Hi, our customers who build battery sweepers and small loading conveyors keep asking for a 24 V DC gear motor that bolts straight onto their frames. I'd like us to make about 1,000 a year. It's a 300 W motor, measured before the gears. At the output that means 12 N m at about 190 rpm in both directions, and 24 N m for a moment when something jams. A typical job is half an hour at full torque in a 40 °C shed, but some machines will run at 8 N m all day. Their two-wire controller does the reversing and can limit the current. Fuse, stop button and brake are theirs too.

The frames and hubs already exist: four M6 screws on a 68 mm circle, a 42 mm locating boss 2.5 mm high, and a 28 mm shaft standing 49 mm out, with an 8 x 7 x 40 key and an M8 thread in its end. The hub puts up to 400 N sideways on the shaft at the middle of the key, and 80 N endways. Cables come with M6 lugs. Keep it within 350 mm long including the shaft, 125 mm wide, 145 mm high over the terminals, and 9 kg. It lives under cover, but it's dusty and gets the odd splash. Whatever wears out electrically must be changed with the motor still on the machine, and that cover has to open by hand.

It should cost us no more than 240 euros to build. We're a turning and gear-cutting shop with a small winding bench and two fitters, and all the tooling together has to stay under 80,000 euros.

The designer's answer:

**What the shaft asks for**

1. At 190 rpm, 12 N m is 239 W, so a 300 W motor leaves 20% for gear losses. The side load acts 27 mm in front of the mounting face. The jam case doubles every torque.

**Getting 12 N m inside 125 mm**

2. *Gears, not a slow motor.* Rotor size follows torque. Without gears, a 2 kg armature giving 0.95 N m would grow towards 12 / 0.95 × 2 = 25 kg. I run the motor at 3,000 rpm and reduce 16:1: 0.95 × 16 × 0.8 = 12.2 N m at 188 rpm.

3. *Two planetary stages of 4:1.* One planetary stage of 16:1 with an 18 mm sun needs a ring of 15 × 18 = 270 mm. An offset spur pair puts the final load on one mesh instead of three. At the same face width and contact pressure its pinion grows to 18 × √(3 × 1.25 / 2) = 24.6 mm and its 4:1 wheel to 98.6 mm. Side by side they take 123 mm before there is a casing, where the planetary ring takes 81 mm with its casing. Planets also keep the shafts in line.

4. *One tooth set.* Each stage has an 18-tooth sun and three 18-tooth planets in a 54-tooth ring, module 1. Both share one ring, so one broach cuts it, and the steel barrel is ring and casing in one. The faces are 12 and 18 mm. In a jam each second-stage mesh carries 252 N: 252 / (18 × 1 × 0.31) = 45 MPa at the tooth root and about 590 MPa of contact pressure. Suns and planets are therefore case-hardened 16MnCr5.

5. *Planets on 6 mm hardened pins with drawn needle cups.* A second-stage pin takes 504 N in a jam, 9.6 mm from its carrier: 504 × 9.6 / 21.2 = 228 MPa. The first carrier has no bearing. It centres itself in the teeth between thrust washers.

**A motor that stays under 9 kg**

6. *Four poles.* Each pole gives about 0.35 T × 2,540 mm² = 0.89 mWb cold. Half of it returns through the 5 mm shell: 0.445 mWb / (5 × 54 mm²) = 1.65 T. Two poles would need a 10 mm shell, 1.4 kg heavier, which breaks the mass limit.

7. *Ferrite magnets.* Neodymium would be thinner, but the width limit doesn't demand it and the cost target speaks against it. Four 10 mm arcs sit on the diagonals, leaving 25° gaps for tie bolts and the front terminal. Spring clips wedge them outward while the epoxy cures.

8. *Winding.* There are 25 slots and 25 coils of five turns, wave wound, so 250 conductors in two paths. Warm, at about 0.8 mWb, they give 4 × 0.0008 × 250 × 3,000 / (60 × 2) = 20 V at 3,000 rpm. The rest of the 24 V covers resistance and brushes at 16 A. Each 1.5 mm wire carries 8 A, or 4.5 A/mm². Four 8 x 12.5 mm brushes carry 8 A each.

9. *Current limit of 32 A.* Winding resistance is about 0.08 Ω, so a stall straight on the supply draws some 300 A and would weaken the magnets. The customer's controller must hold the limit.

**400 N on a short housing**

10. Two sealed 6006 bearings sit with centres 18 and 36 mm behind the face. The front one carries 400 × 63 / 18 = 1,400 N and the rear one 1,000 N. With a rating of about 13 kN, the front bearing lasts (13 / 1.4)³ = 800 million turns, or 70,000 hours. The shaft sees 18,000 / 2,650 = 7 MPa at the front bearing. A jam twists its 22 mm tail at 24,000 / 2,090 = 11.5 MPa, and 42CrMo4 takes over 300 in shear. The customer's hub sets its size, not strength.

11. The locating boss is the nose of a steel seal carrier bonded into the aluminium housing. Its 55 mm shoulder behind the front wall stops the shaft coming out. A circlip behind the bearings takes the inward push.

**Holding it together**

12. Four M5 x 110 screws run from the mounting face through housing and barrel into the input ring. Two M6 tie bolts pull rear shield, shell and adapter together. At 4 N m each tie bolt pulls 4 / (0.2 × 0.006) = 3.3 kN. Columns of roughly 100 mm² in the shield carry it past the brush windows at 33 MPa.

**Brushes reached by hand**

13. Four windows in the rear shield face the brushes. Screwed caps would need a tool and get lost, so one steel band with a toggle latch covers all four. A sponge lining seals the windows and keeps the latch tight.

**Current path**

14. Two M6 brass studs stand one behind the other on top, in moulded insulators. Leads of 4 mm² run to the two upper brush holders. Copper links on the back of the brush plate feed the opposite holders. There are no hoses, sensors or boards.

**Making it**

- Housing, input ring, adapter (6061), seal carrier and carriers (C45), spacer: turned, with mating seats in one chucking where they must run true. No tooling.
- Output shaft (42CrMo4) and armature shaft (C45): turned, keyways milled, seal tracks hardened, ground between centres, so both have centre holes.
- Suns and planets: turned, hobbed, case-hardened, bores or shank ground.
- Barrel (42CrMo4 tube): turned and broached. Its 62 mm end recesses take the neighbours' spigots and are wider than the tooth gaps. Its outside is painted like the shell.
- Shell (S235 tube): turned, with a step that locates the magnets.
- Rear shield (A356): gravity die-cast with four slides and 2° draft. Windows, columns and ribs would be slow to mill, and a pressure die is too dear for 1,000 a year.
- Laminations (M400-50A): progressive die, interlocked into a pack of 90.
- Brush plate (PPS-GF40), insulators and stud bushes (PBT-GF30): two-half moulds without slides.
- Clips, holders, links, washers, band and latch: laser-cut, then formed where needed. The bail is bent from wire.
- Studs: turned from hexagon bar. Gasket, slot liners and wedges: die-cut.
- Bought: magnets, commutator, brushes and their springs, bearings, seals, keys, pins, circlips, shims, screws, nuts, rivets, terminals, winding wire, grease.

**Assembly and service**

1. Press pack and commutator onto the keyed shaft; wind, solder, varnish, skim and balance. Add the rear bearing.
2. Fit the front bearing in the adapter and press it onto the shaft. Add circlip, seal and input sun.
3. Rivet and solder the brush gear, and screw it into the rear shield.
4. Bond the magnets, magnetise them in the shell, and fit the studs.
5. Coat both end joints of the shell with sealant; join shield, shell and armature; tighten the tie bolts. Insert brushes, connect leads, add the input ring.
6. Stand the gearbox on its mounting face and stack shaft, carrier, barrel and both stages with grease. Lower the motor until its sun drops in, then fit the four long screws.
7. Fit key and band.

To change brushes, open the latch, take off the band, undo each shunt screw, lift the spring and slide the brush out. It takes a screwdriver, a hook and access all round.

**Check against the brief**

- 300 W, 12 N m at about 190 rpm both ways: to be tested. The 80% gear efficiency is an estimate.
- 24 N m in a jam: teeth hold (590 of about 1,500 MPa), as do pins (228 of over 1,000) and keys (at worst the carrier's, 24,000 / 11 / (8 × 2.5) = 109 of about 300). Whether 32 A gives that torque is to be tested. The press fit of the second sun is to be torque-tested: at its full 0.06 mm it strains the C45 carrier's bore past yield. Before release, the interference must be cut or the yielded bore's grip worked out.
- 30 minutes at 12 N m: to be tested. I estimate 92 °C in the winding, against 130 °C for the slot liners.
- 8 N m all day: to be tested. The estimate is 122 °C, so the margin is thin. A heat run on the first sample decides whether the PET liners and wedges must become aramid.
- 400 N and 80 N: met for bearing life, at 70,000 hours; 80 N is too little beside 1,000 N to shorten it. The warm aluminium housing loosens on its bearings and lets the shaft tilt slightly, so the ring's tooth gaps are cut wide and deep, which costs backlash. Whether the planets still run free when hot is to be worked out from that tilt, then tested.
- Frame: met, with four M6 on 68 mm and a 42 x 2.5 mm boss. Hub: met in diameter, length, key and thread. The shaft's 28 mm diameter runs 49 − 2.5 = 46.5 mm, to the front of the locating boss, where any hub has to stop; if it ended at 43 mm, a hub of full length would stand 3.5 mm too far out. The price is a shorter narrow gap to keep dust off the seal, 4.5 mm instead of 6.5 mm. Nor does a shoulder hold the hub off the boss, which stands still: a hub drawn up against it rubs, so it must be fixed just clear. Whether the buyer's hubs can be is still to be asked. Lugs: met up to 4 mm thick. The studs stand 4.2 mm above the upper nut for this; 3 mm shorter, they would leave that nut short of thread over any lug thicker than about 1 mm.
- Length 314 of 350 mm, width 113 of 125 mm, height 133 of 145 mm: met.
- Mass: about 8.0 kg estimated against 9 kg; to be weighed.
- Dust and splash: to be tested. The gasket has only 1.4 mm of land in front of the windows; a leak there calls for a longer seat. The shell's end joints have no gasket, so a flange sealant closes them. It is silicone-free, because silicone vapour wears out brushes, and it has to be cleaned off whenever the motor is opened. The barrel is painted because bare steel would have to be kept oiled.
- Brush change on the machine: met where there is room all round, which the buyer has to confirm. The latch's hand force is to be tested.
- 240 euros and 80,000 euros of tooling: not costed. Both, and the fitters' hours at 1,000 a year, must be worked out before release. Ferrite magnets, one broach for both stages, turned casings and slide-free moulds serve them.

design.py (build123d, millimetres) builds the pieces and their assembly, and ends with product, the parts list, where each made piece names the folder of its shop programs. Its other words: bodies: what moves as one, the first standing still; joins: how the copies of a body hold; joints: a tree, each at 0 in the pose drawn; couples: gears, screws, belts and cables; followers: pushed along until they touch; cables: drawn only; order: each copy with the way it comes from, and how far; show: about six seconds of the product at work; stands: false if it is held, hung or bolted down; mounted: what a wall, door or bench holds; planet: wheels on a carrier; bends: pressed aside as the other moves; in_place: wound, tied or threaded where it sits; carries: the load of its use; yearly: how many are made in a year; spec: the ratings, loads, sizes and flows of such a product; drives: what moves each axis; tools: tool points with their payload. Part 1 of 3:

FILE: design.py
"""Permanent magnet DC gear motor: 24 V, 300 W, four poles, with a two-stage 16:1 planetary gearbox."""

from collections import namedtuple
from math import acos, asin, atan, atan2, cos, degrees, hypot, pi, radians, sin, sqrt, tan

from build123d import *


# Round pieces are built along their own z, which points to the rear; their x (angle 0) points up.
# A name that ends in _X is a station behind the mounting face.

# ---- Body
GEARBOX_D, MOTOR_D = 81, 113
HOUSING_L, BARREL_L, RING_L, ADAPTER_L, SHELL_L, SHIELD_L = 44, 60, 12, 17, 96, 30
AXIS_Z = MOTOR_D / 2
BARREL_X = HOUSING_L
RING_X = BARREL_X + BARREL_L
ADAPTER_X = RING_X + RING_L
SHELL_X = ADAPTER_X + ADAPTER_L
REAR_X = SHELL_X + SHELL_L + SHIELD_L
EDGE, LEAD_IN = 0.3, 0.5  # broken edges; chamfers of spigots, seats and shaft ends
SLIP, PRESS, TIGHT = 0.04, 0.04, 0.03  # on the diameter: off a spigot, on a pressed shaft, off the seat of a bought pin or key
K5, N7, DOWEL_PLAY = 0.01, 0.02, 0.1  # on a bearing's journal, off a needle cup's bore, on the free hole of a dowel
PITCH = {4: 0.7, 5: 0.8, 6: 1, 8: 1.25}
CLEARANCE = {4: 4.5, 5: 5.5, 6: 6.6}

# ---- Standard parts: bore, outside, width
OUTPUT_BEARING, FRONT_BEARING, REAR_BEARING = (30, 55, 13), (15, 35, 11), (12, 32, 10)  # 6006, 6202, 6201
BALL_SHARE = 0.3  # a ball's diameter, of the outside less the bore
OUTPUT_SEAL, MOTOR_SEAL = (30, 47, 7), (15, 26, 7)
NEEDLE_BEARING_BORE = 6  # shaft diameter, inside the needles
NEEDLE_BEARING_OD = 10  # outside diameter, once pressed in
NEEDLE_BEARING_L = 8  # width
NEEDLE_BEARING_NEEDLE = 1.5  # needle diameter
NEEDLE_BEARING_N = 12  # needles
NEEDLE_BEARING_WALL = 0.5  # cup wall
NEEDLE_CUP = (NEEDLE_BEARING_BORE, NEEDLE_BEARING_OD, NEEDLE_BEARING_L)  # HK0608
SHIM, WAVE_WASHER = (6, 12, 0.5), (26.4, 31.6, 1.6)
LOCK_WASHER = (4.3, 9, 0.5)  # DIN 137, as pressed flat
WASHER = {4: (4.3, 9, 0.8), 6: (6.4, 12, 1.6)}
NUT_FLATS, NUT_H = 10, 5.2
Circlip = namedtuple("Circlip", "groove slot thickness back lug hole gap")  # the groove's diameter and width, then the ring
OUTPUT_CIRCLIP, BEARING_CIRCLIP = Circlip(58, 2.15, 2, 5, 6.8, 2.5, 8), Circlip(37, 1.6, 1.5, 3.4, 5.4, 2.5, 6.8)  # DIN 472, 55 x 2 and 35 x 1.5
JOURNAL_CIRCLIP, SUN_CIRCLIP = Circlip(14.3, 1.1, 1, 2.2, 3.6, 1.7, 3.3), Circlip(7.6, 0.9, 0.8, 1.5, 3.2, 1.2, 1.8)  # DIN 471, 15 x 1 and 8 x 0.8

# ---- Mounting face and gearbox casing
BOSS_D, BOSS_H = 42, 2.5
MOUNT_CIRCLE, MOUNT_M, CASE_CIRCLE, CASE_M = 68, 6, 70, 5
MOUNT_DEPTH, CASE_SCREW_L = 12, 110
HEAD_ROOM_D, HEAD_ROOM_H = 9.5, 5  # counterbore of an M5 socket screw
SQUARE, DIAGONALS = (0, 90, 180, 270), (45, 135, 225, 315)
FRONT_WALL = 3
SPIGOT_D, HOUSING_SPIGOT, RING_SPIGOT = 62, 5.5, 2.5
DOWEL_D, DOWEL_L, DOWEL_DEPTH = 4, 12, 7.5
SEAL_CARRIER_L, SEAL_WALL, SHAFT_HOLE = 14, 6.5, 30.6
SHOULDER_D, SHOULDER_L, SPACER_BORE = 36, 5, 50
BEARING_1_X = SEAL_CARRIER_L - BOSS_H
SPACER_X = BEARING_1_X + OUTPUT_BEARING[2]
BEARING_2_X = SPACER_X + SHOULDER_L
CIRCLIP_X = BEARING_2_X + OUTPUT_BEARING[2]
RING_BORE, RING_CIRCLE, RING_SCREW_L, RING_SCREW_SEAT = 22, 44, 16, 3.5
PILOT_D, PILOT_L, PILOT_GAP = 34, 2, 0.3  # centres the input ring on the adapter, inside its screws

# ---- Output shaft: DIN 6885 A keys, DIN 332 D M8 centre hole
SHAFT_D, SHAFT_END, SHAFT_OUT, SHAFT_CHAMFER = 28, 46.5, 49, 1  # the hub's diameter runs to the front of the boss
COLLAR_RAMP = 2  # the whole step up to the collar is a ramp for the seal's lip
KEY, KEY_X, CENTRE_M, CENTRE_CONE_D = (8, 7, 40), -27, 8, 12.2
KEY_DEPTH, CENTRE_DEPTH = 4, 19
TAIL_D, TAIL_KEY, TAIL_KEY_DEPTH, HUB_KEY_DEPTH = 22, (6, 6, 14), 3.5, 2.8

# ---- Gearing: two stages in one ring
MODULE, PRESSURE_ANGLE, BACKLASH = 1, 20, 0.06
SUN_TEETH, PLANET_TEETH = 18, 18
RING_TEETH = SUN_TEETH + 2 * PLANET_TEETH
RING_TIP_D = 52.6  # short tips clear the planets' roots
RING_BACKLASH, RING_DEDENDUM = 0.2, 1.35  # wide, deep gaps: a radial load on the shaft swings the planets toward the ring, most when the housing is warm
STAGE = 1 + RING_TEETH / SUN_TEETH
ORBIT = MODULE * (SUN_TEETH + PLANET_TEETH) / 2
FIRST_FACE, SECOND_FACE, END_PLAY, THRUST_T = 12, 18, 0.1, 1
FIRST_ANGLES, SECOND_ANGLES = (0, 120, 240), (60, 180, 300)
CARRIER_D, OUTPUT_HUB_L, OUTPUT_PLATE_T, FIRST_CARRIER_T = 50, 6.5, 10, 9
PIN_D, FIRST_PIN_L, SECOND_PIN_L, DRILL_PAST = NEEDLE_CUP[0], 20, 28, 1.1
PIN_HOLE, PLANET_BORE = PIN_D - TIGHT, NEEDLE_CUP[1] - N7
PULLER_R, PULLER_M = 20.5, 4  # tapped holes to draw the output carrier off by
SUN_HUB_D, SUN_HUB_L, SECOND_SUN_FACE = 15, 7, SECOND_FACE + 1
SUN_PRESS = 0.06  # on the second sun's shank, ground h6, in an H8 bore: this fit alone carries the first stage's torque
INPUT_SUN_FACE, SUN_BORE, SUN_SLIP = 16, 8, 0.02  # it slides on by hand, so that no press force reaches a bearing
SUN_KEY, SUN_KEY_DEPTH, SUN_KEYWAY_DEPTH = (2, 2, 14), 1.2, 1  # DIN 6885 A
GREASE_GAP = 0.5  # the fill is drawn as laid in, clear of the teeth
STAGE_WASHER, INPUT_WASHER = (20.4, CARRIER_D, THRUST_T), (RING_BORE, SPIGOT_D - 0.4, THRUST_T)
TAIL_END_X = CIRCLIP_X + OUTPUT_HUB_L + OUTPUT_PLATE_T
TAIL_KEY_X = TAIL_END_X - 1 - TAIL_KEY[2] / 2
SECOND_PLANET_X = TAIL_END_X + SHIM[2] + END_PLAY
FIRST_CARRIER_X = SECOND_PLANET_X + SECOND_FACE + END_PLAY + THRUST_T
FIRST_PLANET_X = FIRST_CARRIER_X + FIRST_CARRIER_T + SHIM[2] + END_PLAY
INPUT_SUN_X = FIRST_PLANET_X + 2 * END_PLAY

# ---- Adapter, shell and magnets
TIE_R, TIE_M, TIE_ANGLES = 46, 6, (90, 270)
TIE_L = 140  # tightened to 4 N m, which gives 3.3 kN each
SHELL_MOUTH, SHELL_BORE, SHELL_RECESS, SHELL_SLIP, ADAPTER_SPIGOT = 101, 103, 108, 0.12, 3  # the magnets stand on the first step
POCKET_IN, POCKET_OUT, POCKET_FLOOR = 53, 80, 9.5  # room for the coil ends
SEAL_SEAT_L, WEB_BORE, WEB_T, RELIEF_D, RELIEF_L = 7.3, 23, 1.2, 30, 0.5
ADAPTER_HUB_D, ADAPTER_HUB_L = 46, 3  # carries the circlip that locates the armature
FRONT_BEARING_X = ADAPTER_X - PILOT_L + SEAL_SEAT_L + WEB_T + RELIEF_L
BEARING_CIRCLIP_X = FRONT_BEARING_X + FRONT_BEARING[2]
CLOCK_PIN_D, CLOCK_PIN_L, CLOCK_PIN_HOLE, CLOCK_PIN_R, CLOCK_DEPTH = 2.5, 10, 2.48, 54, 6.5
REAR_PIN_DEPTH, CLOCK_NOTCH_W = CLOCK_PIN_L + LEAD_IN, 3  # this pin sets the brushes to the magnets
MAGNET_T, MAGNET_L, MAGNET_ARC, MAGNET_CORNER, GLUE_LINE = 10, 54, 65, 0.5, 0.05
CLIP_T, CLIP_BEND, CLIP_W, CLIP_LEG, CLIP_L = 0.5, 2, 19.8, 5.5, 34  # each leg is sprung in 0.4, with about 45 N
CLIP_RAMP, CLIP_HOLE = (3, 8), 2.6  # a dowel in the lowest clip's hole sets the magnets' angle

# ---- Armature
ARMATURE_D, SLOTS, SHEET_T, SHEETS, STACK_X = 81.5, 25, 0.5, 90, 150
STACK_L, SLOT_STEP = SHEETS * SHEET_T, 360 / SLOTS
STACK_MIDDLE_X = STACK_X + STACK_L / 2
MAGNET_X = STACK_MIDDLE_X - MAGNET_L / 2
CLIP_MIDDLE_X = MAGNET_X + CLIP_L / 2
STACK_BORE, STACK_STOP_D, NECK_D = 18, 20.5, 17.5
VENT_D, VENT_R, VENTS = 8, 17.5, 5
INTERLOCK_D, INTERLOCK_H, INTERLOCK_R = 3, 0.25, 23  # half-sheared pegs between the vents lock the sheets into one pack
STACK_KEY, COMMUTATOR_KEY, ROTOR_KEY_DEPTH, ROTOR_KEYWAY_DEPTH = (4, 4, 45), (4, 4, 20), 2.5, 1.8  # in one line: they set the bars to the slots
STACK_KEY_X, COMMUTATOR_KEY_X, HUB_LEAD = 178.5, 236, 8  # each key stands out behind its knurl, and is found first
SLOT_ROUND, SLOT_ROOF, SLOT_MOUTH, SLOT_CORNER = 2.45, 38.6, 2.4, 0.3
INNER_LAYER, OUTER_LAYER = 30.8, 35.4
LINER_T, LINER_LEG, LINER_L, WEDGE_W, WEDGE_T = 0.25, 7.7, 48, 6.1, 0.8
WIRE_D, BUNDLE_D, COIL_SPAN, BAR_SPAN = 1.5, 4.2, 6, 12  # five turns a coil, wave wound
COIL_SIDE, CROWN_H = 25, 18  # half the straight side; height of the crown beyond it
CROWN = [(40, 4), (32, 7.3), (24, 10.3), (16, 13.3), (7, 16.6)]  # angle from the coil's middle, height
COMMUTATOR_D, BAR_X, BAR_L, MICA, UNDERCUT = 40, 223, 22.5, 0.8, 0.8  # as skimmed on the shaft
RISER_D, RISER_L = 44, 4.5
BAR_WAIST, BAR_FOOT = (15.5, 0.7), (14, 1.15)  # radius, half width: the dovetail
SLIT_W, SLIT_DEPTH, SLIT_L = 1.6, 3, 4
HUB_D, HUB_BORE, HUB_COLLAR_D, HUB_COLLAR = 34, 16, 36, 1
RAMP_D, RAMP_L = 13, 3  # ISO 6194 lead-in for the 15 mm seal
NOSE_TIP, REAR_BEARING_X = 0.8, 249  # the tip is the shaft beyond the sun's circlip groove
NOSE_X = INPUT_SUN_X - SUN_CIRCLIP.slot - NOSE_TIP

# ---- Rear shield
BAND_SEAT_D, SHIELD_SPIGOT, LIP_L = SHELL_RECESS - SHELL_SLIP, 3, 3
SHIELD_X = SHELL_X + SHELL_L - SHIELD_SPIGOT
SHIELD_BACK = REAR_X - SHIELD_X
SHIELD_BORE, SHIELD_FLOOR, SHIELD_HUB_D, CAP_D, CAP_H = 101.6, 5, 40, 42, 5
WINDOW_W, WINDOW_H, WINDOW_Z, WINDOW_CORNER = 40, 17, 13.5, 3
TIE_BOSS_D, TIE_BOSS_H = 11, 31  # columns that take the tie bolts' pull past the windows to the rim
RIB_W, RIB_H, POST_BOSS_D, CAST_FILLET, CAST_DRAFT, CAST_STOCK = 5, 4, 9, 2, 2, 1
SHIELD_TURN = DIAGONALS[0]  # the windows face the brushes
SEAT_TOP = REAR_BEARING_X - SHIELD_X
SEAT_FLOOR = SEAT_TOP + REAR_BEARING[2] + WAVE_WASHER[2]

# ---- Brush gear: x out along a brush, y across it, z forward from the plate
PLATE_X, PLATE_D, PLATE_BORE, PLATE_T, TIE_NOTCH_D = 244, 98, 43, 3, 14
PLATE_SCREW_R, PLATE_M, PLATE_SCREW_L, PLATE_THREAD, PLATE_ANGLES = 44.5, 4, 10, 7.4, (0, 180)
BRUSH_W, BRUSH_H, BRUSH_L, BRUSH_PLAY, BRUSH_CHAMFER = 8, 12.5, 22, 0.15, 0.8
BRUSH_BACK = COMMUTATOR_D / 2 + BRUSH_L
HOLDER_T, HOLDER_BEND, HOLDER_IN, HOLDER_OUT, HOLDER_FLANGE = 1, 0.8, 22, 37, 15
NOTCH_X, NOTCH_Z = 33, 9.4  # the spring follows the worn brush through this notch
TAB_Y, TAB_W, TAB_H, TAB_RELIEF, TERMINAL_Z, CLINCH_HOLE = -14, 14, 15, 0.6, 8, 5.4
RIVET_D, RIVET_HOLE, RIVET_AT = 3, 3.3, (28, 10.5)
POST_AT, POST_D, POST_SLOT, POST_H, POST_FOOT_D, MOULD_DRAFT = (38.5, 14.2), 5.2, 1, 11, 8, 1
SPRING_T, SPRING_W, SPRING_BITE, KEEPER = 0.3, 5, 0.1, (4.8, 11.5, 0.3)
SPRING_Z = (BRUSH_H - SPRING_W) / 2
SPRING_PATH = [0.6, (180, 3.8), 4, *[(-180, 5.95 - 0.5 * half) for half in range(6)], (-90, 2.95), (-90, 0.35), 4.5]
LINK_T, LINK_W, LINK_EYE_D, PLUS_LINK_R, MINUS_LINK_R = 1, 3, 6.5, 23.5, 36.5
SHUNT_LUG, LEAD_LUG, STUD_LUG = (4.3, 8, 0.8, 12, 4, 5), (4.3, 8, 1, 14, 5.6, 6), (6.5, 11, 1, 16, 5.6, 6)  # DIN 46234

# ---- Terminals: heights are from the motor's axis
STUD_XS, STUD_M, STUD_TOP = (190, 214), 6, 76.2  # long enough for a 4 mm lug between the nuts
INSULATOR_D, INSULATOR_TOP, INSULATOR_ROUND = 17.5, 58.4, 1.2
STUD_HOLE, SLEEVE_D, SLEEVE_BORE, SLEEVE_GAP = 10, 9.7, 6.4, 0.4
BUSH_D, BUSH_FOOT, BUSH_BORE = 17, 47.5, 6.2
STUD_FLATS, STUD_HEAD_H, STUD_NECK_D, STUD_NECK_L = 11, 3, 6.25, 6.5
SOCKET_PLAY, LUG_WINDOW, LUG_ANGLES = 0.2, 4, (30, -90)  # the bush's hexagon socket, and where each stud's terminal leaves it
STUD_SEAT = BUSH_FOOT - STUD_LUG[2]
WALL_MIDDLE = (MOTOR_D + SHELL_BORE) / 4

# ---- Band and toggle latch: angles run from the top toward the front
BAND_W, BAND_T = 26.5, 0.6
BAND_GAP, BAND_GAP_ANGLE = 3, 47.5  # room for the band to draw up
GASKET_T, GASKET_SQUEEZE = 2, 0.8  # the sponge seals the windows and is the latch's spring, about 80 N
GASKET_GAP, GASKET_GAP_ANGLE = 0.5, 72  # its tail runs on under the band's gap, and ends between two windows
BAND_X = SHELL_X + SHELL_L + (SHIELD_L - LIP_L) / 2
BAND_R = BAND_SEAT_D / 2 + GASKET_T - GASKET_SQUEEZE + BAND_T
LATCH_T, LATCH_FLAT = 0.8, 0.8
LEVER_ANGLE, LEVER_PIVOT, LEVER_W, LEVER_TOP, LEVER_T, LEVER_BEND = 21.5, (59.3, 4), 12.8, 3.9, 1, 1.5
LEVER_START, LEVER_PATH = 2.9, [13.9, (-38, LEVER_BEND), 11, (59, LEVER_BEND), 7.9]  # its back begins behind the pivot
CHEEK_L, CHEEK_NOSE, CHEEK_HEEL, RELIEF_W = 14.5, 2.6, 2.5, 1
PIVOT_D, PIVOT_HOLE, PIVOT_GRIP = 2, 2.1, 13
BAIL_EYE, BAIL_HOLE = (-1, -8.6), 1.8  # from the lever's pivot
BAIL_D, BAIL_W, BAIL_CORNER, BAIL_STUB, BAIL_LEG, BAIL_BOW = 1.6, 19.5, 3.2, 3.4, 5, 28
BASE_W, BASE_BEND, BASE_KINK, BASE_TOE, TOE_CORNER, EAR_L, EAR_R = 10, 0.4, 11, 9, 2, 8.6, 2.1
HOOK_ANGLE, HOOK_ARC, HOOK_W, HOOK_TONGUE, HOOK_R, HOOK_CURL, HOOK_LIP = 52, 22.5, 16, 12.5, 1, 155, 3.5

UP = (Align.CENTER, Align.CENTER, Align.MIN)
DOWN = (Align.CENTER, Align.CENTER, Align.MAX)
OUTWARD = (Align.MIN, Align.CENTER, Align.MIN)


def polar(radius, angle, z=0):
    return Vector(radius * cos(radians(angle)), radius * sin(radians(angle)), z)


# ---- Turned outlines, front to rear: diameter, z and, at a broken corner, its chamfer
HOUSING_END = HOUSING_L + HOUSING_SPIGOT
HOUSING_OUTSIDE = [(GEARBOX_D, 0, EDGE), (GEARBOX_D, HOUSING_L, EDGE), (SPIGOT_D - SLIP, HOUSING_L), (SPIGOT_D - SLIP, HOUSING_END, LEAD_IN)]
HOUSING_INSIDE = [(BOSS_D, 0), (BOSS_D, FRONT_WALL, LEAD_IN), (OUTPUT_BEARING[1], FRONT_WALL), (OUTPUT_BEARING[1], HOUSING_END, LEAD_IN)]
SEAL_CARRIER_OUTSIDE = [(BOSS_D - SLIP, 0, EDGE), (BOSS_D - SLIP, BOSS_H + FRONT_WALL), (OUTPUT_BEARING[1] - SLIP, BOSS_H + FRONT_WALL, LEAD_IN), (OUTPUT_BEARING[1] - SLIP, SEAL_CARRIER_L, EDGE)]
SEAL_CARRIER_INSIDE = [(SHAFT_HOLE, 0), (SHAFT_HOLE, SEAL_WALL), (OUTPUT_SEAL[1], SEAL_WALL), (OUTPUT_SEAL[1], SEAL_CARRIER_L - 1), (OUTPUT_SEAL[1] + 0.7, SEAL_CARRIER_L)]
SPACER_OUTSIDE = [(OUTPUT_BEARING[1] - 0.2, 0, EDGE), (OUTPUT_BEARING[1] - 0.2, SHOULDER_L, EDGE)]
SPACER_INSIDE = [(SPACER_BORE, 0, EDGE), (SPACER_BORE, SHOULDER_L, EDGE)]
SHAFT_L, OUTPUT_JOURNAL = SHAFT_OUT + TAIL_END_X, OUTPUT_BEARING[0] + K5
SHAFT_OUTSIDE = [
    (SHAFT_D, 0, SHAFT_CHAMFER), (SHAFT_D, SHAFT_END), (OUTPUT_JOURNAL, SHAFT_END + COLLAR_RAMP),
    (OUTPUT_JOURNAL, SHAFT_OUT + SPACER_X), (SHOULDER_D, SHAFT_OUT + SPACER_X, EDGE),
    (SHOULDER_D, SHAFT_OUT + BEARING_2_X, EDGE), (OUTPUT_JOURNAL, SHAFT_OUT + BEARING_2_X),
    (OUTPUT_JOURNAL, SHAFT_OUT + CIRCLIP_X - 0.2, LEAD_IN), (TAIL_D + PRESS, SHAFT_OUT + CIRCLIP_X - 0.2), (TAIL_D + PRESS, SHAFT_L, LEAD_IN)]
OUTPUT_CARRIER_L = OUTPUT_HUB_L + OUTPUT_PLATE_T
OUTPUT_CARRIER_OUTSIDE = [(SHOULDER_D, 0, EDGE), (SHOULDER_D, OUTPUT_HUB_L), (CARRIER_D, OUTPUT_HUB_L, EDGE), (CARRIER_D, OUTPUT_CARRIER_L, EDGE)]
OUTPUT_CARRIER_INSIDE = [(TAIL_D, 0, LEAD_IN), (TAIL_D, OUTPUT_CARRIER_L, EDGE)]
FIRST_CARRIER_OUTSIDE = [(CARRIER_D, 0, EDGE), (CARRIER_D, FIRST_CARRIER_T, EDGE)]
FIRST_CARRIER_INSIDE = [(SUN_HUB_D, 0, LEAD_IN), (SUN_HUB_D, FIRST_CARRIER_T, EDGE)]
SUN_TIP_D, PLANET_TIP_D = MODULE * (SUN_TEETH + 2), MODULE * (PLANET_TEETH + 2)
SECOND_SUN_OUTSIDE = [(SUN_TIP_D, 0, EDGE), (SUN_TIP_D, SECOND_SUN_FACE, EDGE), (SUN_HUB_D + SUN_PRESS, SECOND_SUN_FACE), (SUN_HUB_D + SUN_PRESS, SECOND_SUN_FACE + SUN_HUB_L, LEAD_IN)]
INPUT_SUN_OUTSIDE = [(SUN_TIP_D, 0, LEAD_IN), (SUN_TIP_D, INPUT_SUN_FACE, EDGE)]
INPUT_SUN_INSIDE = [(SUN_BORE, 0, EDGE), (SUN_BORE, INPUT_SUN_FACE, LEAD_IN)]
TEETH_FROM, TEETH_TO = HOUSING_SPIGOT + LEAD_IN, BARREL_L - RING_SPIGOT - THRUST_T - END_PLAY
BARREL_OUTSIDE = [(GEARBOX_D, 0, EDGE), (GEARBOX_D, BARREL_L, EDGE)]
BARREL_INSIDE = [(SPIGOT_D, 0, EDGE), (SPIGOT_D, TEETH_FROM), (RING_TIP_D, TEETH_FROM, LEAD_IN), (RING_TIP_D, TEETH_TO, LEAD_IN), (SPIGOT_D, TEETH_TO), (SPIGOT_D, BARREL_L, EDGE)]
RING_OUTSIDE = [(SPIGOT_D - SLIP, -RING_SPIGOT, LEAD_IN), (SPIGOT_D - SLIP, 0), (GEARBOX_D, 0, EDGE), (GEARBOX_D, RING_L, EDGE)]
RING_INSIDE = [(RING_BORE, -RING_SPIGOT, EDGE), (RING_BORE, RING_L - PILOT_L - PILOT_GAP, EDGE), (PILOT_D, RING_L - PILOT_L - PILOT_GAP), (PILOT_D, RING_L, EDGE)]
ADAPTER_END, SEAL_FLOOR, BEARING_FLOOR = ADAPTER_L + ADAPTER_SPIGOT, SEAL_SEAT_L - PILOT_L, FRONT_BEARING_X - ADAPTER_X
ADAPTER_HUB_END = ADAPTER_END + ADAPTER_HUB_L
ADAPTER_OUTSIDE = [
    (PILOT_D - SLIP, -PILOT_L, LEAD_IN), (PILOT_D - SLIP, 0), (MOTOR_D, 0, EDGE), (MOTOR_D, ADAPTER_L, EDGE),
    (SHELL_MOUTH - SHELL_SLIP, ADAPTER_L), (SHELL_MOUTH - SHELL_SLIP, ADAPTER_END, LEAD_IN), (ADAPTER_HUB_D, ADAPTER_END), (ADAPTER_HUB_D, ADAPTER_HUB_END, EDGE)]
ADAPTER_INSIDE = [
    (MOTOR_SEAL[1], -PILOT_L, LEAD_IN), (MOTOR_SEAL[1], SEAL_FLOOR), (WEB_BORE, SEAL_FLOOR), (WEB_BORE, SEAL_FLOOR + WEB_T), (RELIEF_D, SEAL_FLOOR + WEB_T),
    (RELIEF_D, BEARING_FLOOR), (FRONT_BEARING[1], BEARING_FLOOR), (FRONT_BEARING[1], ADAPTER_HUB_END, LEAD_IN)]
SHELL_OUTSIDE = [(MOTOR_D, 0, EDGE), (MOTOR_D, SHELL_L, EDGE)]
SHELL_INSIDE = [
    (SHELL_MOUTH, 0, EDGE), (SHELL_MOUTH, MAGNET_X - SHELL_X), (SHELL_BORE, MAGNET_X - SHELL_X),
    (SHELL_BORE, SHELL_L - SHIELD_SPIGOT), (SHELL_RECESS, SHELL_L - SHIELD_SPIGOT), (SHELL_RECESS, SHELL_L, EDGE)]
ROTOR_STEPS = [  # diameter, and the station where it ends
    (SUN_BORE - SUN_SLIP, INPUT_SUN_X + INPUT_SUN_FACE), (FRONT_BEARING[0] + K5, BEARING_CIRCLIP_X), (STACK_STOP_D, STACK_X),
    (STACK_BORE + PRESS, STACK_X + STACK_L + 1), (NECK_D, BAR_X - HUB_COLLAR), (HUB_BORE + PRESS, REAR_BEARING_X - HUB_LEAD),
    (HUB_BORE - SLIP, REAR_BEARING_X), (REAR_BEARING[0] + K5, REAR_BEARING_X + REAR_BEARING[2])]
NOSE, JOURNAL, STOP, STACK_SEAT, NECK, HUB_SEAT, HUB_PILOT, REAR_JOURNAL = [(d, x - NOSE_X) for d, x in ROTOR_STEPS]
ROTOR_OUTSIDE = [
    (NOSE[0], 0, 0.2), NOSE, (RAMP_D, NOSE[1]), (JOURNAL[0], NOSE[1] + RAMP_L), JOURNAL, (STOP[0], JOURNAL[1], EDGE), (*STOP, EDGE),
    (STACK_SEAT[0], STOP[1]), STACK_SEAT, (NECK[0], STACK_SEAT[1] + 2), NECK, (HUB_SEAT[0], NECK[1]), HUB_SEAT,
    (HUB_PILOT[0], HUB_SEAT[1] + LEAD_IN), (*HUB_PILOT, EDGE), (REAR_JOURNAL[0], HUB_PILOT[1]), (*REAR_JOURNAL, LEAD_IN)]
SHIELD_OUTSIDE = [
    (BAND_SEAT_D, 0, LEAD_IN), (BAND_SEAT_D, SHIELD_BACK - LIP_L), (MOTOR_D, SHIELD_BACK - LIP_L, EDGE), (MOTOR_D, SHIELD_BACK, EDGE),
    (CAP_D, SHIELD_BACK), (CAP_D, SHIELD_BACK + CAP_H, 1)]
SHIELD_SEAT = [(REAR_BEARING[1], SEAT_TOP, LEAD_IN), (REAR_BEARING[1], SEAT_FLOOR)]
STUD_L, STUD_HEAD_D = STUD_TOP - STUD_SEAT, STUD_FLATS / cos(radians(30)) + 0.1
STUD_OUTSIDE = [(STUD_HEAD_D, -STUD_HEAD_H, EDGE), (STUD_HEAD_D, 0), (STUD_NECK_D, 0), (STUD_NECK_D, STUD_NECK_L), (STUD_M, STUD_NECK_L + LEAD_IN), (STUD_M, STUD_L, 0.7)]


def planet_outlines(face):
    return [(PLANET_TIP_D, 0, EDGE), (PLANET_TIP_D, face, EDGE)], [(PLANET_BORE, 0, EDGE), (PLANET_BORE, face, EDGE)]


def chamfered(outline, bore=False):
    """An outline's corners as (radius, z), each chamfer as two of them. End faces run away from a bore, and toward the axis from an outside."""
    corners = [Vector(d / 2, z) for d, z, *_ in outline]
    face = Vector(1 if bore else -1, 0)
    around = [corners[0] + face, *corners, corners[-1] + face]
    points = []
    for (_, _, *size), before, corner, after in zip(outline, around, corners, around[2:]):
        points += [corner + (other - corner).normalized() * size[0] for other in (before, after)] if size else [corner]
    return [(p.X, p.Y) for p in points]


def half_section(outside, inside=None):
    """The sketch that a turned piece is revolved from."""
    bore = chamfered(inside, bore=True) if inside else [(0, outside[0][1]), (0, outside[-1][1])]
    with BuildSketch(Plane.XZ) as section:
        Polygon(*chamfered(outside), *reversed(bore), align=None)
    return section.sketch


def strip(start, heading, path, thickness):
    """The section of a bent strip, from the middle of its first edge. path: lengths of flats, and bends as (angle to the left, inner radius)."""
    here, way, left, right = Vector(*start), polar(1, heading), [], []
    for move in path:
        normal = way.rotate(Axis.Z, 90)
        sides = (left, here + normal * thickness / 2), (right, here - normal * thickness / 2)
        if isinstance(move, tuple):
            angle, radius = move
            pivot = Axis(here + normal * (radius + thickness / 2) * (1 if angle > 0 else -1), (0, 0, 1))
            for edges, p in sides:
                edges.append(Edge.make_three_point_arc(*[pivot.position + (p - pivot.position).rotate(Axis.Z, angle * share) for share in (0, 0.5, 1)]))
            here, way = pivot.position + (here - pivot.position).rotate(Axis.Z, angle), way.rotate(Axis.Z, angle)
        else:
            for edges, p in sides:
                edges.append(Edge.make_line(p, p + way * move))
            here += way * move
    ends = [Edge.make_line(left[i] @ t, right[i] @ t) for i, t in ((0, 0), (-1, 1))]
    return Face(Wire(left + right + ends))


def flank(teeth, low, high, extra):
    """Radius and half angle along an involute tooth that is thicker than half a pitch by extra."""
    pitch_r, pressure = MODULE * teeth / 2, radians(PRESSURE_ANGLE)
    base_r = pitch_r * cos(pressure)
    at_base = (pi * MODULE / 2 + extra) / (2 * pitch_r) + tan(pressure) - pressure
    first, last = (tan(acos(base_r / max(r, base_r))) for r in (low, high))
    rolls = [first + (last - first) * share for share in (0, 0.3, 0.55, 0.8, 1)]
    return [(base_r * hypot(1, roll), degrees(at_base - roll + atan(roll))) for roll in rolls]


def toothed(teeth, root_r, tip_r, extra, first=0):
    """The sketch of a spur gear with a tooth at the angle first."""
    side, step, tooth = flank(teeth, root_r, tip_r, extra), 360 / teeth, []
    for hand in (-1, 1):
        points = [polar(r, hand * half) for r, half in side]
        tooth += [Edge.make_three_point_arc(*points[:3]), Edge.make_three_point_arc(*points[2:])]
        if side[0][0] > root_r + 0.01:  # radial below the base circle
            tooth.append(Edge.make_line(polar(root_r, hand * side[0][1]), points[0]))
    tooth.append(Edge.make_three_point_arc(*[polar(tip_r, hand * side[-1][1]) for hand in (-1, 0, 1)]))
    tooth.append(Edge.make_three_point_arc(*[polar(root_r, a) for a in (side[0][1], step / 2, step - side[0][1])]))
    return Face(Wire([edge.rotate(Axis.Z, first + step * i) for i in range(teeth) for edge in tooth]))


def pinion(teeth):
    return toothed(teeth, MODULE * (teeth / 2 - 1.25), MODULE * (teeth / 2 + 1) + 0.05, -BACKLASH)


def tap_depths(size, depth):
    """Core diameter, and how deep it is drilled under a blind thread."""
    return round(size - PITCH[size], 1), depth + 2 * PITCH[size]


def tapped_hole(size, depth):
    """The room of a blind thread that runs along +z."""
    core, drilled = tap_depths(size, depth)
    with BuildPart() as hole:
        Cylinder(size / 2, depth, align=UP)
        Cylinder(core / 2, drilled, align=UP)
    return hole.part


def keyway(key, floor, middle):
    """The room of a key in the top of a shaft."""
    width, height, length = key
    with BuildPart() as room:
        with BuildSketch(Plane.YZ.offset(floor)):
            with Locations((0, middle)):
                SlotOverall(length, width - TIGHT, rotation=90)
        extrude(amount=height)
    return room.part


# ---- Gearbox
def make_output_housing():
    with BuildPart() as housing:
        revolve(half_section(HOUSING_OUTSIDE, HOUSING_INSIDE), Axis.Z)
        with Locations((0, 0, CIRCLIP_X)):
            Cylinder(OUTPUT_CIRCLIP.groove / 2, OUTPUT_CIRCLIP.slot, align=UP, mode=Mode.SUBTRACT)
        with Locations(*[polar(MOUNT_CIRCLE / 2, a) for a in SQUARE]):
            add(tapped_hole(MOUNT_M, MOUNT_DEPTH), mode=Mode.SUBTRACT)
        with Locations(*[polar(CASE_CIRCLE / 2, a) for a in DIAGONALS]):
            Cylinder(CLEARANCE[CASE_M] / 2, HOUSING_L, align=UP, mode=Mode.SUBTRACT)
            Cylinder(HEAD_ROOM_D / 2, HEAD_ROOM_H, align=UP, mode=Mode.SUBTRACT)
        with Locations((CASE_CIRCLE / 2, 0, HOUSING_L)):
            Cylinder((DOWEL_D + DOWEL_PLAY) / 2, DOWEL_DEPTH, align=DOWN, mode=Mode.SUBTRACT)
    return housing.part


def make_seal_carrier():
    with BuildPart() as carrier:
        revolve(half_section(SEAL_CARRIER_OUTSIDE, SEAL_CARRIER_INSIDE), Axis.Z)
    return carrier.part


def make_bearing_spacer():
    with BuildPart() as spacer:
        revolve(half_section(SPACER_OUTSIDE, SPACER_INSIDE), Axis.Z)
    return spacer.part


KEYWAYS = [(KEY, SHAFT_D / 2 - KEY_DEPTH, SHAFT_OUT + KEY_X), (TAIL_KEY, TAIL_D / 2 - TAIL_KEY_DEPTH, SHAFT_OUT + TAIL_KEY_X)]  # key, floor, middle
CENTRE_HOLE_D = 4  # 60 degree centres for grinding


def centre_cone(d):
    """The room of a 60 degree centre hole that runs along +z."""
    with BuildPart() as cone:
        Cone(d / 2, 0, d / 2 / tan(radians(30)), align=UP)
    return cone.part


def make_output_shaft():
    with BuildPart() as shaft:
        revolve(half_section(SHAFT_OUTSIDE), Axis.Z)
        add([tapped_hole(CENTRE_M, CENTRE_DEPTH), centre_cone(CENTRE_CONE_D)], mode=Mode.SUBTRACT)
        with Locations(Location((0, 0, SHAFT_L), (180, 0, 0))):
            add(centre_cone(CENTRE_HOLE_D), mode=Mode.SUBTRACT)
        add([keyway(*way) for way in KEYWAYS], mode=Mode.SUBTRACT)
    return shaft.part


def make_output_carrier():
    with BuildPart() as carrier:
        revolve(half_section(OUTPUT_CARRIER_OUTSIDE, OUTPUT_CARRIER_INSIDE), Axis.Z)
        Box(TAIL_D / 2 + HUB_KEY_DEPTH, TAIL_KEY[0], OUTPUT_CARRIER_L, align=OUTWARD, mode=Mode.SUBTRACT)
        with Locations(*[polar(ORBIT, a, OUTPUT_HUB_L - DRILL_PAST) for a in SECOND_ANGLES]):  # the drill runs out in the hub
            Cylinder(PIN_HOLE / 2, OUTPUT_CARRIER_L, align=UP, mode=Mode.SUBTRACT)
            Cone(0.2, PIN_HOLE / 2, 1, align=DOWN, mode=Mode.SUBTRACT)
        with Locations(*[polar(PULLER_R, a) for a in FIRST_ANGLES]):
            Hole(PULLER_M / 2)
    return carrier.part


def make_first_carrier():
    with BuildPart() as carrier:
        revolve(half_section(FIRST_CARRIER_OUTSIDE, FIRST_CARRIER_INSIDE), Axis.Z)
        with Locations(*[polar(ORBIT, a) for a in FIRST_ANGLES]):
            Hole(PIN_HOLE / 2)
    return carrier.part


def planet(face):
    with BuildPart() as gear:
        revolve(half_section(*planet_outlines(face)), Axis.Z)
        extrude(pinion(PLANET_TEETH), face, dir=(0, 0, 1), mode=Mode.INTERSECT)
    return gear.part


def make_first_planet():
    return planet(FIRST_FACE)


def make_second_planet():
    return planet(SECOND_FACE)


def make_second_sun():
    with BuildPart() as sun:
        revolve(half_section(SECOND_SUN_OUTSIDE), Axis.Z)
        extrude(pinion(SUN_TEETH), SECOND_SUN_FACE + SUN_HUB_L, dir=(0, 0, 1), mode=Mode.INTERSECT)
    return sun.part


def make_input_sun():
    with BuildPart() as sun:
        revolve(half_section(INPUT_SUN_OUTSIDE, INPUT_SUN_INSIDE), Axis.Z)
        extrude(pinion(SUN_TEETH), INPUT_SUN_FACE, dir=(0, 0, 1), mode=Mode.INTERSECT)
        Box(SUN_BORE / 2 + SUN_KEYWAY_DEPTH, SUN_KEY[0] + SLIP, INPUT_SUN_FACE, align=OUTWARD, mode=Mode.SUBTRACT)
    return sun.part


RING_GAPS = (RING_TEETH, RING_TIP_D / 2 - 0.1, MODULE * (RING_TEETH / 2 + RING_DEDENDUM), RING_BACKLASH)  # the broach's teeth


def make_gear_barrel():
    with BuildPart() as barrel:
        revolve(half_section(BARREL_OUTSIDE, BARREL_INSIDE), Axis.Z)
        extrude(toothed(*RING_GAPS, first=180 / RING_TEETH), BARREL_L, dir=(0, 0, 1), mode=Mode.SUBTRACT)
        with Locations(*[polar(CASE_CIRCLE / 2, a) for a in DIAGONALS]):
            Hole(CLEARANCE[CASE_M] / 2)
        with Locations((CASE_CIRCLE / 2, 0, 0), (CASE_CIRCLE / 2, 0, BARREL_L)):
            Cylinder((DOWEL_D - TIGHT) / 2, 2 * DOWEL_DEPTH, mode=Mode.SUBTRACT)
    return barrel.part


def make_input_ring():
    with BuildPart() as ring:
        revolve(half_section(RING_OUTSIDE, RING_INSIDE), Axis.Z)
        with Locations(*[polar(CASE_CIRCLE / 2, a) for a in DIAGONALS]):
            Hole(CASE_M / 2)
        with Locations(*[polar(RING_CIRCLE / 2, a, RING_SCREW_SEAT) for a in SQUARE]):
            Hole(CLEARANCE[CASE_M] / 2)
            Cylinder(HEAD_ROOM_D / 2, RING_L, align=DOWN, mode=Mode.SUBTRACT)
        with Locations((CASE_CIRCLE / 2, 0, 0)):
            Cylinder((DOWEL_D + DOWEL_PLAY) / 2, DOWEL_DEPTH, align=UP, mode=Mode.SUBTRACT)
    return ring.part


def flat_ring(bore, outside, thickness):
    with BuildPart() as ring:
        Cylinder(outside / 2, thickness, align=UP)
        Hole(bore / 2)
    return ring.part


def make_stage_washer():
    return flat_ring(*STAGE_WASHER)


def make_input_washer():
    return flat_ring(*INPUT_WASHER)


def make_grease():
    """One stage's fill: a film on the carrier round the shims, and a heap between each two planets."""
    with BuildPart() as fill:
        Cylinder(CARRIER_D / 2, FIRST_FACE, align=UP)
        Hole(SUN_TIP_D / 2 + GREASE_GAP)
        with Locations(*[polar(ORBIT, a, SHIM[2]) for a in FIRST_ANGLES]):
            Hole(SHIM[1] / 2)
            Cylinder(PLANET_TIP_D / 2 + GREASE_GAP, FIRST_FACE, align=UP, mode=Mode.SUBTRACT)
    return fill.part


# ---- Stator
RING_THREAD = 9


def make_adapter():
    with BuildPart() as adapter:
        revolve(half_section(ADAPTER_OUTSIDE, ADAPTER_INSIDE), Axis.Z)
        with Locations((0, 0, BEARING_CIRCLIP_X - ADAPTER_X)):
            Cylinder(BEARING_CIRCLIP.groove / 2, BEARING_CIRCLIP.slot, align=UP, mode=Mode.SUBTRACT)
        with BuildSketch(Plane.XY.offset(POCKET_FLOOR)):
            Circle(POCKET_OUT / 2)
            Circle(POCKET_IN / 2, mode=Mode.SUBTRACT)
        extrude(amount=ADAPTER_END, mode=Mode.SUBTRACT)
        with Locations(*[polar(TIE_R, a) for a in TIE_ANGLES]):
            Hole(TIE_M / 2)
        with Locations(*[polar(RING_CIRCLE / 2, a) for a in SQUARE]):
            add(tapped_hole(CASE_M, RING_THREAD), mode=Mode.SUBTRACT)
        with Locations((-CLOCK_PIN_R, 0, ADAPTER_L)):
            Cylinder(CLOCK_PIN_HOLE / 2, CLOCK_DEPTH, align=DOWN, mode=Mode.SUBTRACT)
    return adapter.part


def make_shell():
    with BuildPart() as shell:
        revolve(half_section(SHELL_OUTSIDE, SHELL_INSIDE), Axis.Z)
        with BuildSketch(Plane.YZ):
            with Locations(*[(0, x - SHELL_X) for x in STUD_XS]):
                Circle(STUD_HOLE / 2)
        extrude(amount=MOTOR_D, mode=Mode.SUBTRACT)
        with BuildSketch(Plane.YZ):
            with Locations((0, CLIP_MIDDLE_X - SHELL_X)):
                Circle(CLOCK_PIN_HOLE / 2)
        extrude(amount=-MOTOR_D, mode=Mode.SUBTRACT)
        with Locations((-CLOCK_PIN_R, 0, 0)):
            Cylinder((CLOCK_PIN_D + DOWEL_PLAY) / 2, CLOCK_DEPTH, align=UP, mode=Mode.SUBTRACT)
        with Locations((-CLOCK_PIN_R, 0, SHELL_L)):
            Cylinder(CLOCK_PIN_HOLE / 2, REAR_PIN_DEPTH, align=DOWN, mode=Mode.SUBTRACT)
    return shell.part


def make_magnet():
    inner, outer = SHELL_BORE / 2 - MAGNET_T, SHELL_BORE / 2 - GLUE_LINE
    with BuildPart() as magnet:
        with BuildSketch(Plane.XZ.rotated((0, 0, -MAGNET_ARC / 2))):
            with Locations(((inner + outer) / 2, 0)):
                RectangleRounded(outer - inner, MAGNET_L, MAGNET_CORNER)
        revolve(axis=Axis.Z, revolution_arc=MAGNET_ARC)
    return magnet.part


CLIP_BACK = CLIP_W - 2 * (CLIP_BEND + CLIP_T)
CLIP_TIP = sqrt((SHELL_BORE / 2 - CLIP_BEND - CLIP_T) ** 2 - (CLIP_BACK / 2) ** 2) - CLIP_LEG
CLIP_START, CLIP_PATH = ((CLIP_TIP, (CLIP_T - CLIP_W) / 2), 0), [CLIP_LEG, (90, CLIP_BEND), CLIP_BACK, (90, CLIP_BEND), CLIP_LEG]


def make_magnet_clip():
    """A channel between two magnets: its bends lie on the shell, and its ramped legs wedge both magnets against the bore."""
    with BuildPart() as clip:
        extrude(strip(*CLIP_START, CLIP_PATH, CLIP_T), CLIP_L / 2, both=True)
        with BuildSketch(Plane.XZ):
            Polygon((CLIP_TIP, CLIP_L / 2 - CLIP_RAMP[1]), (CLIP_TIP + CLIP_RAMP[0], CLIP_L / 2), (CLIP_TIP, CLIP_L / 2), align=None)
            mirror(about=Plane.XZ)
        extrude(amount=CLIP_W, both=True, mode=Mode.SUBTRACT)
        with Locations(Plane.YZ.offset(CLIP_TIP)):
            Hole(CLIP_HOLE / 2)
    return clip.part


# ---- Armature
ROTOR_KEYWAYS = [  # key, floor, middle
    (SUN_KEY, SUN_BORE / 2 - SUN_KEY_DEPTH, NOSE[1] - INPUT_SUN_FACE / 2),
    (STACK_KEY, STACK_BORE / 2 - ROTOR_KEY_DEPTH, STACK_KEY_X - NOSE_X),
    (COMMUTATOR_KEY, HUB_BORE / 2 - ROTOR_KEY_DEPTH, COMMUTATOR_KEY_X - NOSE_X)]
ROTOR_GROOVES = [(SUN_CIRCLIP, INPUT_SUN_X - NOSE_X), (JOURNAL_CIRCLIP, FRONT_BEARING_X - NOSE_X)]  # circlip, and the face that it holds


def make_armature_shaft():
    with BuildPart() as shaft:
        revolve(half_section(ROTOR_OUTSIDE), Axis.Z)
        with Locations(Location(), Location((0, 0, REAR_JOURNAL[1]), (180, 0, 0))):
            add(centre_cone(CENTRE_HOLE_D), mode=Mode.SUBTRACT)
        for clip, face in ROTOR_GROOVES:
            with BuildSketch(Plane.XY.offset(face)):
                Circle(STACK_STOP_D / 2)
                Circle(clip.groove / 2, mode=Mode.SUBTRACT)
            extrude(amount=-clip.slot, mode=Mode.SUBTRACT)
        add([keyway(*way) for way in ROTOR_KEYWAYS], mode=Mode.SUBTRACT)
    return shaft.part


SLOT_LEAN = radians(SLOT_STEP / 2)  # the flanks lean so that the teeth are parallel
SLOT_HEEL = (INNER_LAYER - SLOT_ROUND * sin(SLOT_LEAN), SLOT_ROUND * cos(SLOT_LEAN))
SLOT_SIDE = [(SLOT_ROOF, SLOT_HEEL[1] + (SLOT_ROOF - SLOT_HEEL[0]) * tan(SLOT_LEAN)), (SLOT_ROOF, SLOT_MOUTH / 2), (ARMATURE_D / 2 + 0.3, SLOT_MOUTH / 2)]
VENT_PLACES = [polar(VENT_R, 360 * (i + 0.5) / VENTS) for i in range(VENTS)]
INTERLOCKS = [polar(INTERLOCK_R, 360 * i / VENTS) for i in range(VENTS)]
STACK_NOTCH = (STACK_BORE / 2 + ROTOR_KEYWAY_DEPTH, STACK_KEY[0] + SLIP)


def make_lamination():
    with BuildSketch() as slot:
        with BuildLine():
            half = [SLOT_HEEL, *SLOT_SIDE]
            sides = Polyline(*half, *[(x, -y) for x, y in reversed(half)])
            ThreePointArc(sides @ 1, (INNER_LAYER - SLOT_ROUND, 0), sides @ 0)
        make_face()
        fillet(slot.vertices().filter_by_position(Axis.X, SLOT_ROOF - 0.1, SLOT_ROOF + 0.1), SLOT_CORNER)
    with BuildPart() as lamination:
        with BuildSketch():
            Circle(ARMATURE_D / 2)
            Circle(STACK_BORE / 2, mode=Mode.SUBTRACT)
            Rectangle(*STACK_NOTCH, align=OUTWARD[:2], mode=Mode.SUBTRACT)
            with Locations(*VENT_PLACES):
                Circle(VENT_D / 2, mode=Mode.SUBTRACT)
            with PolarLocations(0, SLOTS):
                add(slot.sketch, mode=Mode.SUBTRACT)
        extrude(amount=SHEET_T)
        with Locations(*INTERLOCKS):
            Cylinder(INTERLOCK_D / 2, SHEET_T + INTERLOCK_H, align=UP)
            Cylinder(INTERLOCK_D / 2, INTERLOCK_H, align=UP, mode=Mode.SUBTRACT)
    return lamination.part


LINER_R = SLOT_ROUND - LINER_T - 0.03
LINER_PATH = [LINER_LEG, (180 - SLOT_STEP, LINER_R), LINER_LEG]
LINER_START = Vector(INNER_LAYER, 0) + polar(LINER_R + LINER_T / 2, 90 + SLOT_STEP / 2) + polar(LINER_LEG, SLOT_STEP / 2), 180 + SLOT_STEP / 2


def make_slot_liner():
    with BuildPart() as liner:
        extrude(strip(*LINER_START, LINER_PATH, LINER_T), LINER_L / 2, both=True)
    return liner.part


def make_slot_wedge():
    with BuildPart() as wedge:
        Box(LINER_L, WEDGE_W, WEDGE_T, align=UP)
    return wedge.part


def make_coil():
    """A bundle of five turns that lies in the outer layer of one slot and the inner layer of another, with both its ends led to their bars."""
    side, bar, into_slit = COIL_SPAN * SLOT_STEP / 2, BAR_SPAN * SLOT_STEP / 2, BAR_X - STACK_MIDDLE_X
    knee = [(side, 0), *CROWN]
    with BuildPart() as coil:
        with Locations(polar(OUTER_LAYER, side), polar(INNER_LAYER, -side)):
            Cylinder(BUNDLE_D / 2, 2 * COIL_SIDE)
        for end in (1, -1):
            outer, inner = ([polar(r, hand * a, end * (COIL_SIDE + h)) for a, h in knee] for r, hand in ((OUTER_LAYER, 1), (INNER_LAYER, -1)))
            apex = polar((OUTER_LAYER + INNER_LAYER) / 2, 0, end * (COIL_SIDE + CROWN_H))
            with BuildSketch(Plane(outer[0], z_dir=(0, 0, end))):
                Circle(BUNDLE_D / 2)
            sweep(path=Edge.make_spline([*outer, apex, *reversed(inner)], [(0, 0, end), (0, 0, -end)], scale=False))
        for layer, hand, level, landing in ((INNER_LAYER, 1, 3.3, SLIT_DEPTH - WIRE_D / 2), (OUTER_LAYER, -1, 5, WIRE_D / 2)):
            root, rim, z = -hand * CROWN[-1][0], RISER_D / 2 - landing, COIL_SIDE + CROWN_H + level
            spiral = [polar(layer + (rim - layer) * f, root + (hand * bar - root) * f, z) for f in (0.07, 0.15, 0.3, 0.45, 0.6, 0.75, 0.85, 0.92)]
            fan = Edge.make_spline([polar(layer, root, COIL_SIDE + CROWN[-1][1]), *spiral, polar(rim, hand * bar, into_slit)], [(0, 0, 1), (0, 0, 1)], scale=False)
            with BuildSketch(Plane(fan @ 0, z_dir=(0, 0, 1))):
                Circle(WIRE_D / 2)
            sweep(path=Wire([fan, Edge.make_line(fan @ 1, polar(rim, hand * bar, into_slit + SLIT_L - 1))]))
    return coil.part


def bar_corner(radius):
    return polar(radius, SLOT_STEP / 2 - degrees(asin(MICA / 2 / radius)))


BAR_SIDE = [(p.X, p.Y) for p in map(bar_corner, (RISER_D / 2 + 1, HUB_D / 2))] + [BAR_WAIST, BAR_FOOT]
COPPER_OUTSIDE = [(RISER_D, 0), (RISER_D, RISER_L), (COMMUTATOR_D, RISER_L), (COMMUTATOR_D, BAR_L, LEAD_IN)]

MICA_D, RISER_MICA_D = COMMUTATOR_D - 2 * UNDERCUT, RISER_D - 2 * UNDERCUT
HUB_OUTSIDE = [
    (HUB_COLLAR_D, -HUB_COLLAR), (HUB_COLLAR_D, 0), (RISER_MICA_D, 0), (RISER_MICA_D, RISER_L - UNDERCUT), (MICA_D, RISER_L - UNDERCUT),
    (MICA_D, BAR_L), (HUB_COLLAR_D, BAR_L), (HUB_COLLAR_D, BAR_L + HUB_COLLAR)]
HUB_INSIDE = [(HUB_BORE, -HUB_COLLAR, EDGE), (HUB_BORE, BAR_L + HUB_COLLAR)]


def bar_section():
    with BuildSketch() as section:
        Polygon(*[(x, -y) for x, y in reversed(BAR_SIDE)], *BAR_SIDE, align=None)
    return section.sketch


def make_commutator_bar():
    with BuildPart() as bar:
        extrude(bar_section(), BAR_L, dir=(0, 0, 1))
        revolve(half_section(COPPER_OUTSIDE), Axis.Z, mode=Mode.INTERSECT)
        with BuildSketch(Plane.YZ.offset(RISER_D / 2 - SLIT_DEPTH)):
            SlotOverall(2 * SLIT_L, SLIT_W, rotation=90)
        extrude(amount=SLIT_DEPTH + 1, mode=Mode.SUBTRACT)
    return bar.part


def make_commutator_hub():
    """The moulding and the mica between the bars as one body"""
    with BuildPart() as hub:
        revolve(half_section(HUB_OUTSIDE, HUB_INSIDE), Axis.Z)
        with Locations((0, 0, -HUB_COLLAR)):
            Box(HUB_BORE / 2 + ROTOR_KEYWAY_DEPTH, COMMUTATOR_KEY[0] + SLIP, BAR_L + 2 * HUB_COLLAR, align=OUTWARD, mode=Mode.SUBTRACT)
        with BuildSketch():
            with PolarLocations(0, SLOTS):
                add(bar_section())
        extrude(amount=BAR_L, dir=(0, 0, 1), mode=Mode.SUBTRACT)
    return hub.part


# ---- Rear shield
SHIELD_BOSSES = [a - SHIELD_TURN for a in PLATE_ANGLES]
SHIELD_TIES = [a - SHIELD_TURN for a in TIE_ANGLES]
SHIELD_NOTCH = 180 - SHIELD_TURN
BOSS_TOP, FLOOR_TOP = PLATE_X + PLATE_T - SHIELD_X, SHIELD_BACK - SHIELD_FLOOR
CAST_SLOPE = 2 * tan(radians(CAST_DRAFT))  # on the diameter


def shield_room():
    """The hollow of the rear shield as cast, round its hub, ribs and bosses."""
    depth, hub_top = FLOOR_TOP + CAST_STOCK, SEAT_TOP - CAST_STOCK
    with BuildPart() as room:
        with Locations((0, 0, -CAST_STOCK)):
            Cone(SHIELD_BORE / 2, (SHIELD_BORE - CAST_SLOPE * depth) / 2, depth, align=UP)
        with Locations((0, 0, hub_top)):
            Cone(SHIELD_HUB_D / 2, (SHIELD_HUB_D + CAST_SLOPE * (FLOOR_TOP - hub_top)) / 2, FLOOR_TOP - hub_top, align=UP, mode=Mode.SUBTRACT)
        fillet(room.edges().filter_by(GeomType.CIRCLE).group_by(Axis.Z)[-1], CAST_FILLET)
        with BuildSketch(Plane.XY.offset(BOSS_TOP - CAST_STOCK)):
            with Locations(*[Rot(0, 0, a) * Pos(PLATE_SCREW_R + POST_BOSS_D / 2, 0) for a in SHIELD_BOSSES]):
                SlotCenterToCenter(POST_BOSS_D, POST_BOSS_D)
        extrude(amount=SHIELD_BACK - BOSS_TOP, taper=-CAST_DRAFT, mode=Mode.SUBTRACT)
        with BuildSketch(Plane.XY.offset(SHIELD_BACK - TIE_BOSS_H)):
            with Locations(*[Rot(0, 0, a) * Pos(TIE_R + TIE_BOSS_D / 2, 0) for a in SHIELD_TIES]):
                SlotCenterToCenter(TIE_BOSS_D, TIE_BOSS_D)
        extrude(amount=TIE_BOSS_H, taper=-CAST_DRAFT, mode=Mode.SUBTRACT)
        for angle in (SHIELD_TIES[0], SHIELD_BOSSES[0]):  # ribs from the hub to the bosses
            with BuildSketch(Plane.XY.offset(FLOOR_TOP - RIB_H)):
                Rectangle(MOTOR_D, RIB_W, rotation=angle)
            extrude(amount=SHIELD_FLOOR, taper=-2 * CAST_DRAFT, mode=Mode.SUBTRACT)
        cored, deep = WAVE_WASHER[0] + CAST_STOCK / 2, SEAT_FLOOR + LEAD_IN - hub_top
        with Locations((0, 0, hub_top)):
            Cone(cored / 2, (cored - CAST_SLOPE * deep) / 2, deep, align=UP)
    return room.part


def shield_window():
    """The window at angle 0, which widens outward."""
    with BuildPart() as window:
        with BuildSketch(Plane.YZ.offset(TIE_R - 1)):
            with Locations((0, WINDOW_Z)):
                RectangleRounded(WINDOW_W, WINDOW_H, WINDOW_CORNER)
        extrude(amount=MOTOR_D / 4, taper=-CAST_DRAFT)
    return window.part


def make_rear_shield():
    with BuildPart() as shield:
        revolve(half_section(SHIELD_OUTSIDE), Axis.Z)
        with PolarLocations(0, len(DIAGONALS)):
            add(shield_window(), mode=Mode.SUBTRACT)
        add(shield_room(), mode=Mode.SUBTRACT)
        with BuildSketch(Plane.XZ):  # the bearing seat and the hub's face
            Polygon((0, 0), (SHIELD_HUB_D / 2 + 1, 0), (SHIELD_HUB_D / 2 + 1, SEAT_TOP), *chamfered(SHIELD_SEAT, bore=True), (0, SEAT_FLOOR), align=None)
        revolve(axis=Axis.Z, mode=Mode.SUBTRACT)
        with BuildSketch():  # the brush plate's seat
            Circle(PLATE_D / 2 + 0.5)
            Rectangle(MOTOR_D, 2 * TIE_BOSS_D, rotation=SHIELD_TIES[0], mode=Mode.SUBTRACT)
        extrude(amount=BOSS_TOP, mode=Mode.SUBTRACT)
        with Locations(*[polar(PLATE_SCREW_R, a, BOSS_TOP) for a in SHIELD_BOSSES]):
            add(tapped_hole(PLATE_M, PLATE_THREAD), mode=Mode.SUBTRACT)
        with Locations(*[polar(TIE_R, a) for a in SHIELD_TIES]):
            Hole(CLEARANCE[TIE_M] / 2)
        with BuildSketch():
            with Locations(Rot(0, 0, SHIELD_NOTCH) * Pos(CLOCK_PIN_R + CLOCK_NOTCH_W / 2, 0)):
                SlotCenterToCenter(CLOCK_NOTCH_W, CLOCK_NOTCH_W)
        extrude(amount=SHIELD_SPIGOT, mode=Mode.SUBTRACT)
    return shield.part


# ---- Brush gear
RIVETS = [(RIVET_AT[0], hand * RIVET_AT[1]) for hand in (1, -1)]


def make_brush_plate():
    with BuildPart() as plate:
        with BuildSketch():
            Circle(PLATE_D / 2)
            Circle(PLATE_BORE / 2, mode=Mode.SUBTRACT)
            with Locations(*[Rot(0, 0, a) * Pos(TIE_R + TIE_NOTCH_D / 2, 0) for a in TIE_ANGLES]):
                SlotCenterToCenter(TIE_NOTCH_D, TIE_NOTCH_D, mode=Mode.SUBTRACT)
            with Locations(*[polar(PLATE_SCREW_R, a) for a in PLATE_ANGLES]):
                Circle(CLEARANCE[PLATE_M] / 2, mode=Mode.SUBTRACT)
            with Locations(*[Rot(0, 0, a) * Pos(*rivet) for a in DIAGONALS for rivet in RIVETS]):
                Circle(RIVET_HOLE / 2, mode=Mode.SUBTRACT)
        extrude(amount=-PLATE_T)
        posts, slope = [Rot(0, 0, a) * Pos(*POST_AT) for a in DIAGONALS], tan(radians(MOULD_DRAFT))
        with Locations(*posts):  # split posts for the springs, on feet that are cored from behind
            Cone(POST_FOOT_D / 2, POST_FOOT_D / 2 - slope * SPRING_Z, SPRING_Z, align=UP)
            Cone(POST_D / 2 + slope * SPRING_Z, POST_D / 2 - slope * (POST_H - SPRING_Z), POST_H, align=UP)
        with Locations(*[post * Pos(0, 0, -PLATE_T) for post in posts]):
            Cone(POST_FOOT_D / 4, POST_FOOT_D / 4 - slope * (PLATE_T + SPRING_Z - 2), PLATE_T + SPRING_Z - 2, align=UP, mode=Mode.SUBTRACT)
        with BuildSketch(Plane.XY.offset(SPRING_Z)):
            with Locations(*posts):
                Rectangle(POST_FOOT_D, POST_SLOT)
        extrude(amount=POST_H, taper=-MOULD_DRAFT, mode=Mode.SUBTRACT)
    return plate.part


GUIDE_HALF, GUIDE_H = BRUSH_W / 2 + BRUSH_PLAY, BRUSH_H + 2 * BRUSH_PLAY
GUIDE_FOOT = GUIDE_HALF + HOLDER_T + HOLDER_BEND
GUIDE_WALL, GUIDE_TOP = GUIDE_H - HOLDER_T - 2 * HOLDER_BEND, 2 * (GUIDE_HALF - HOLDER_BEND)
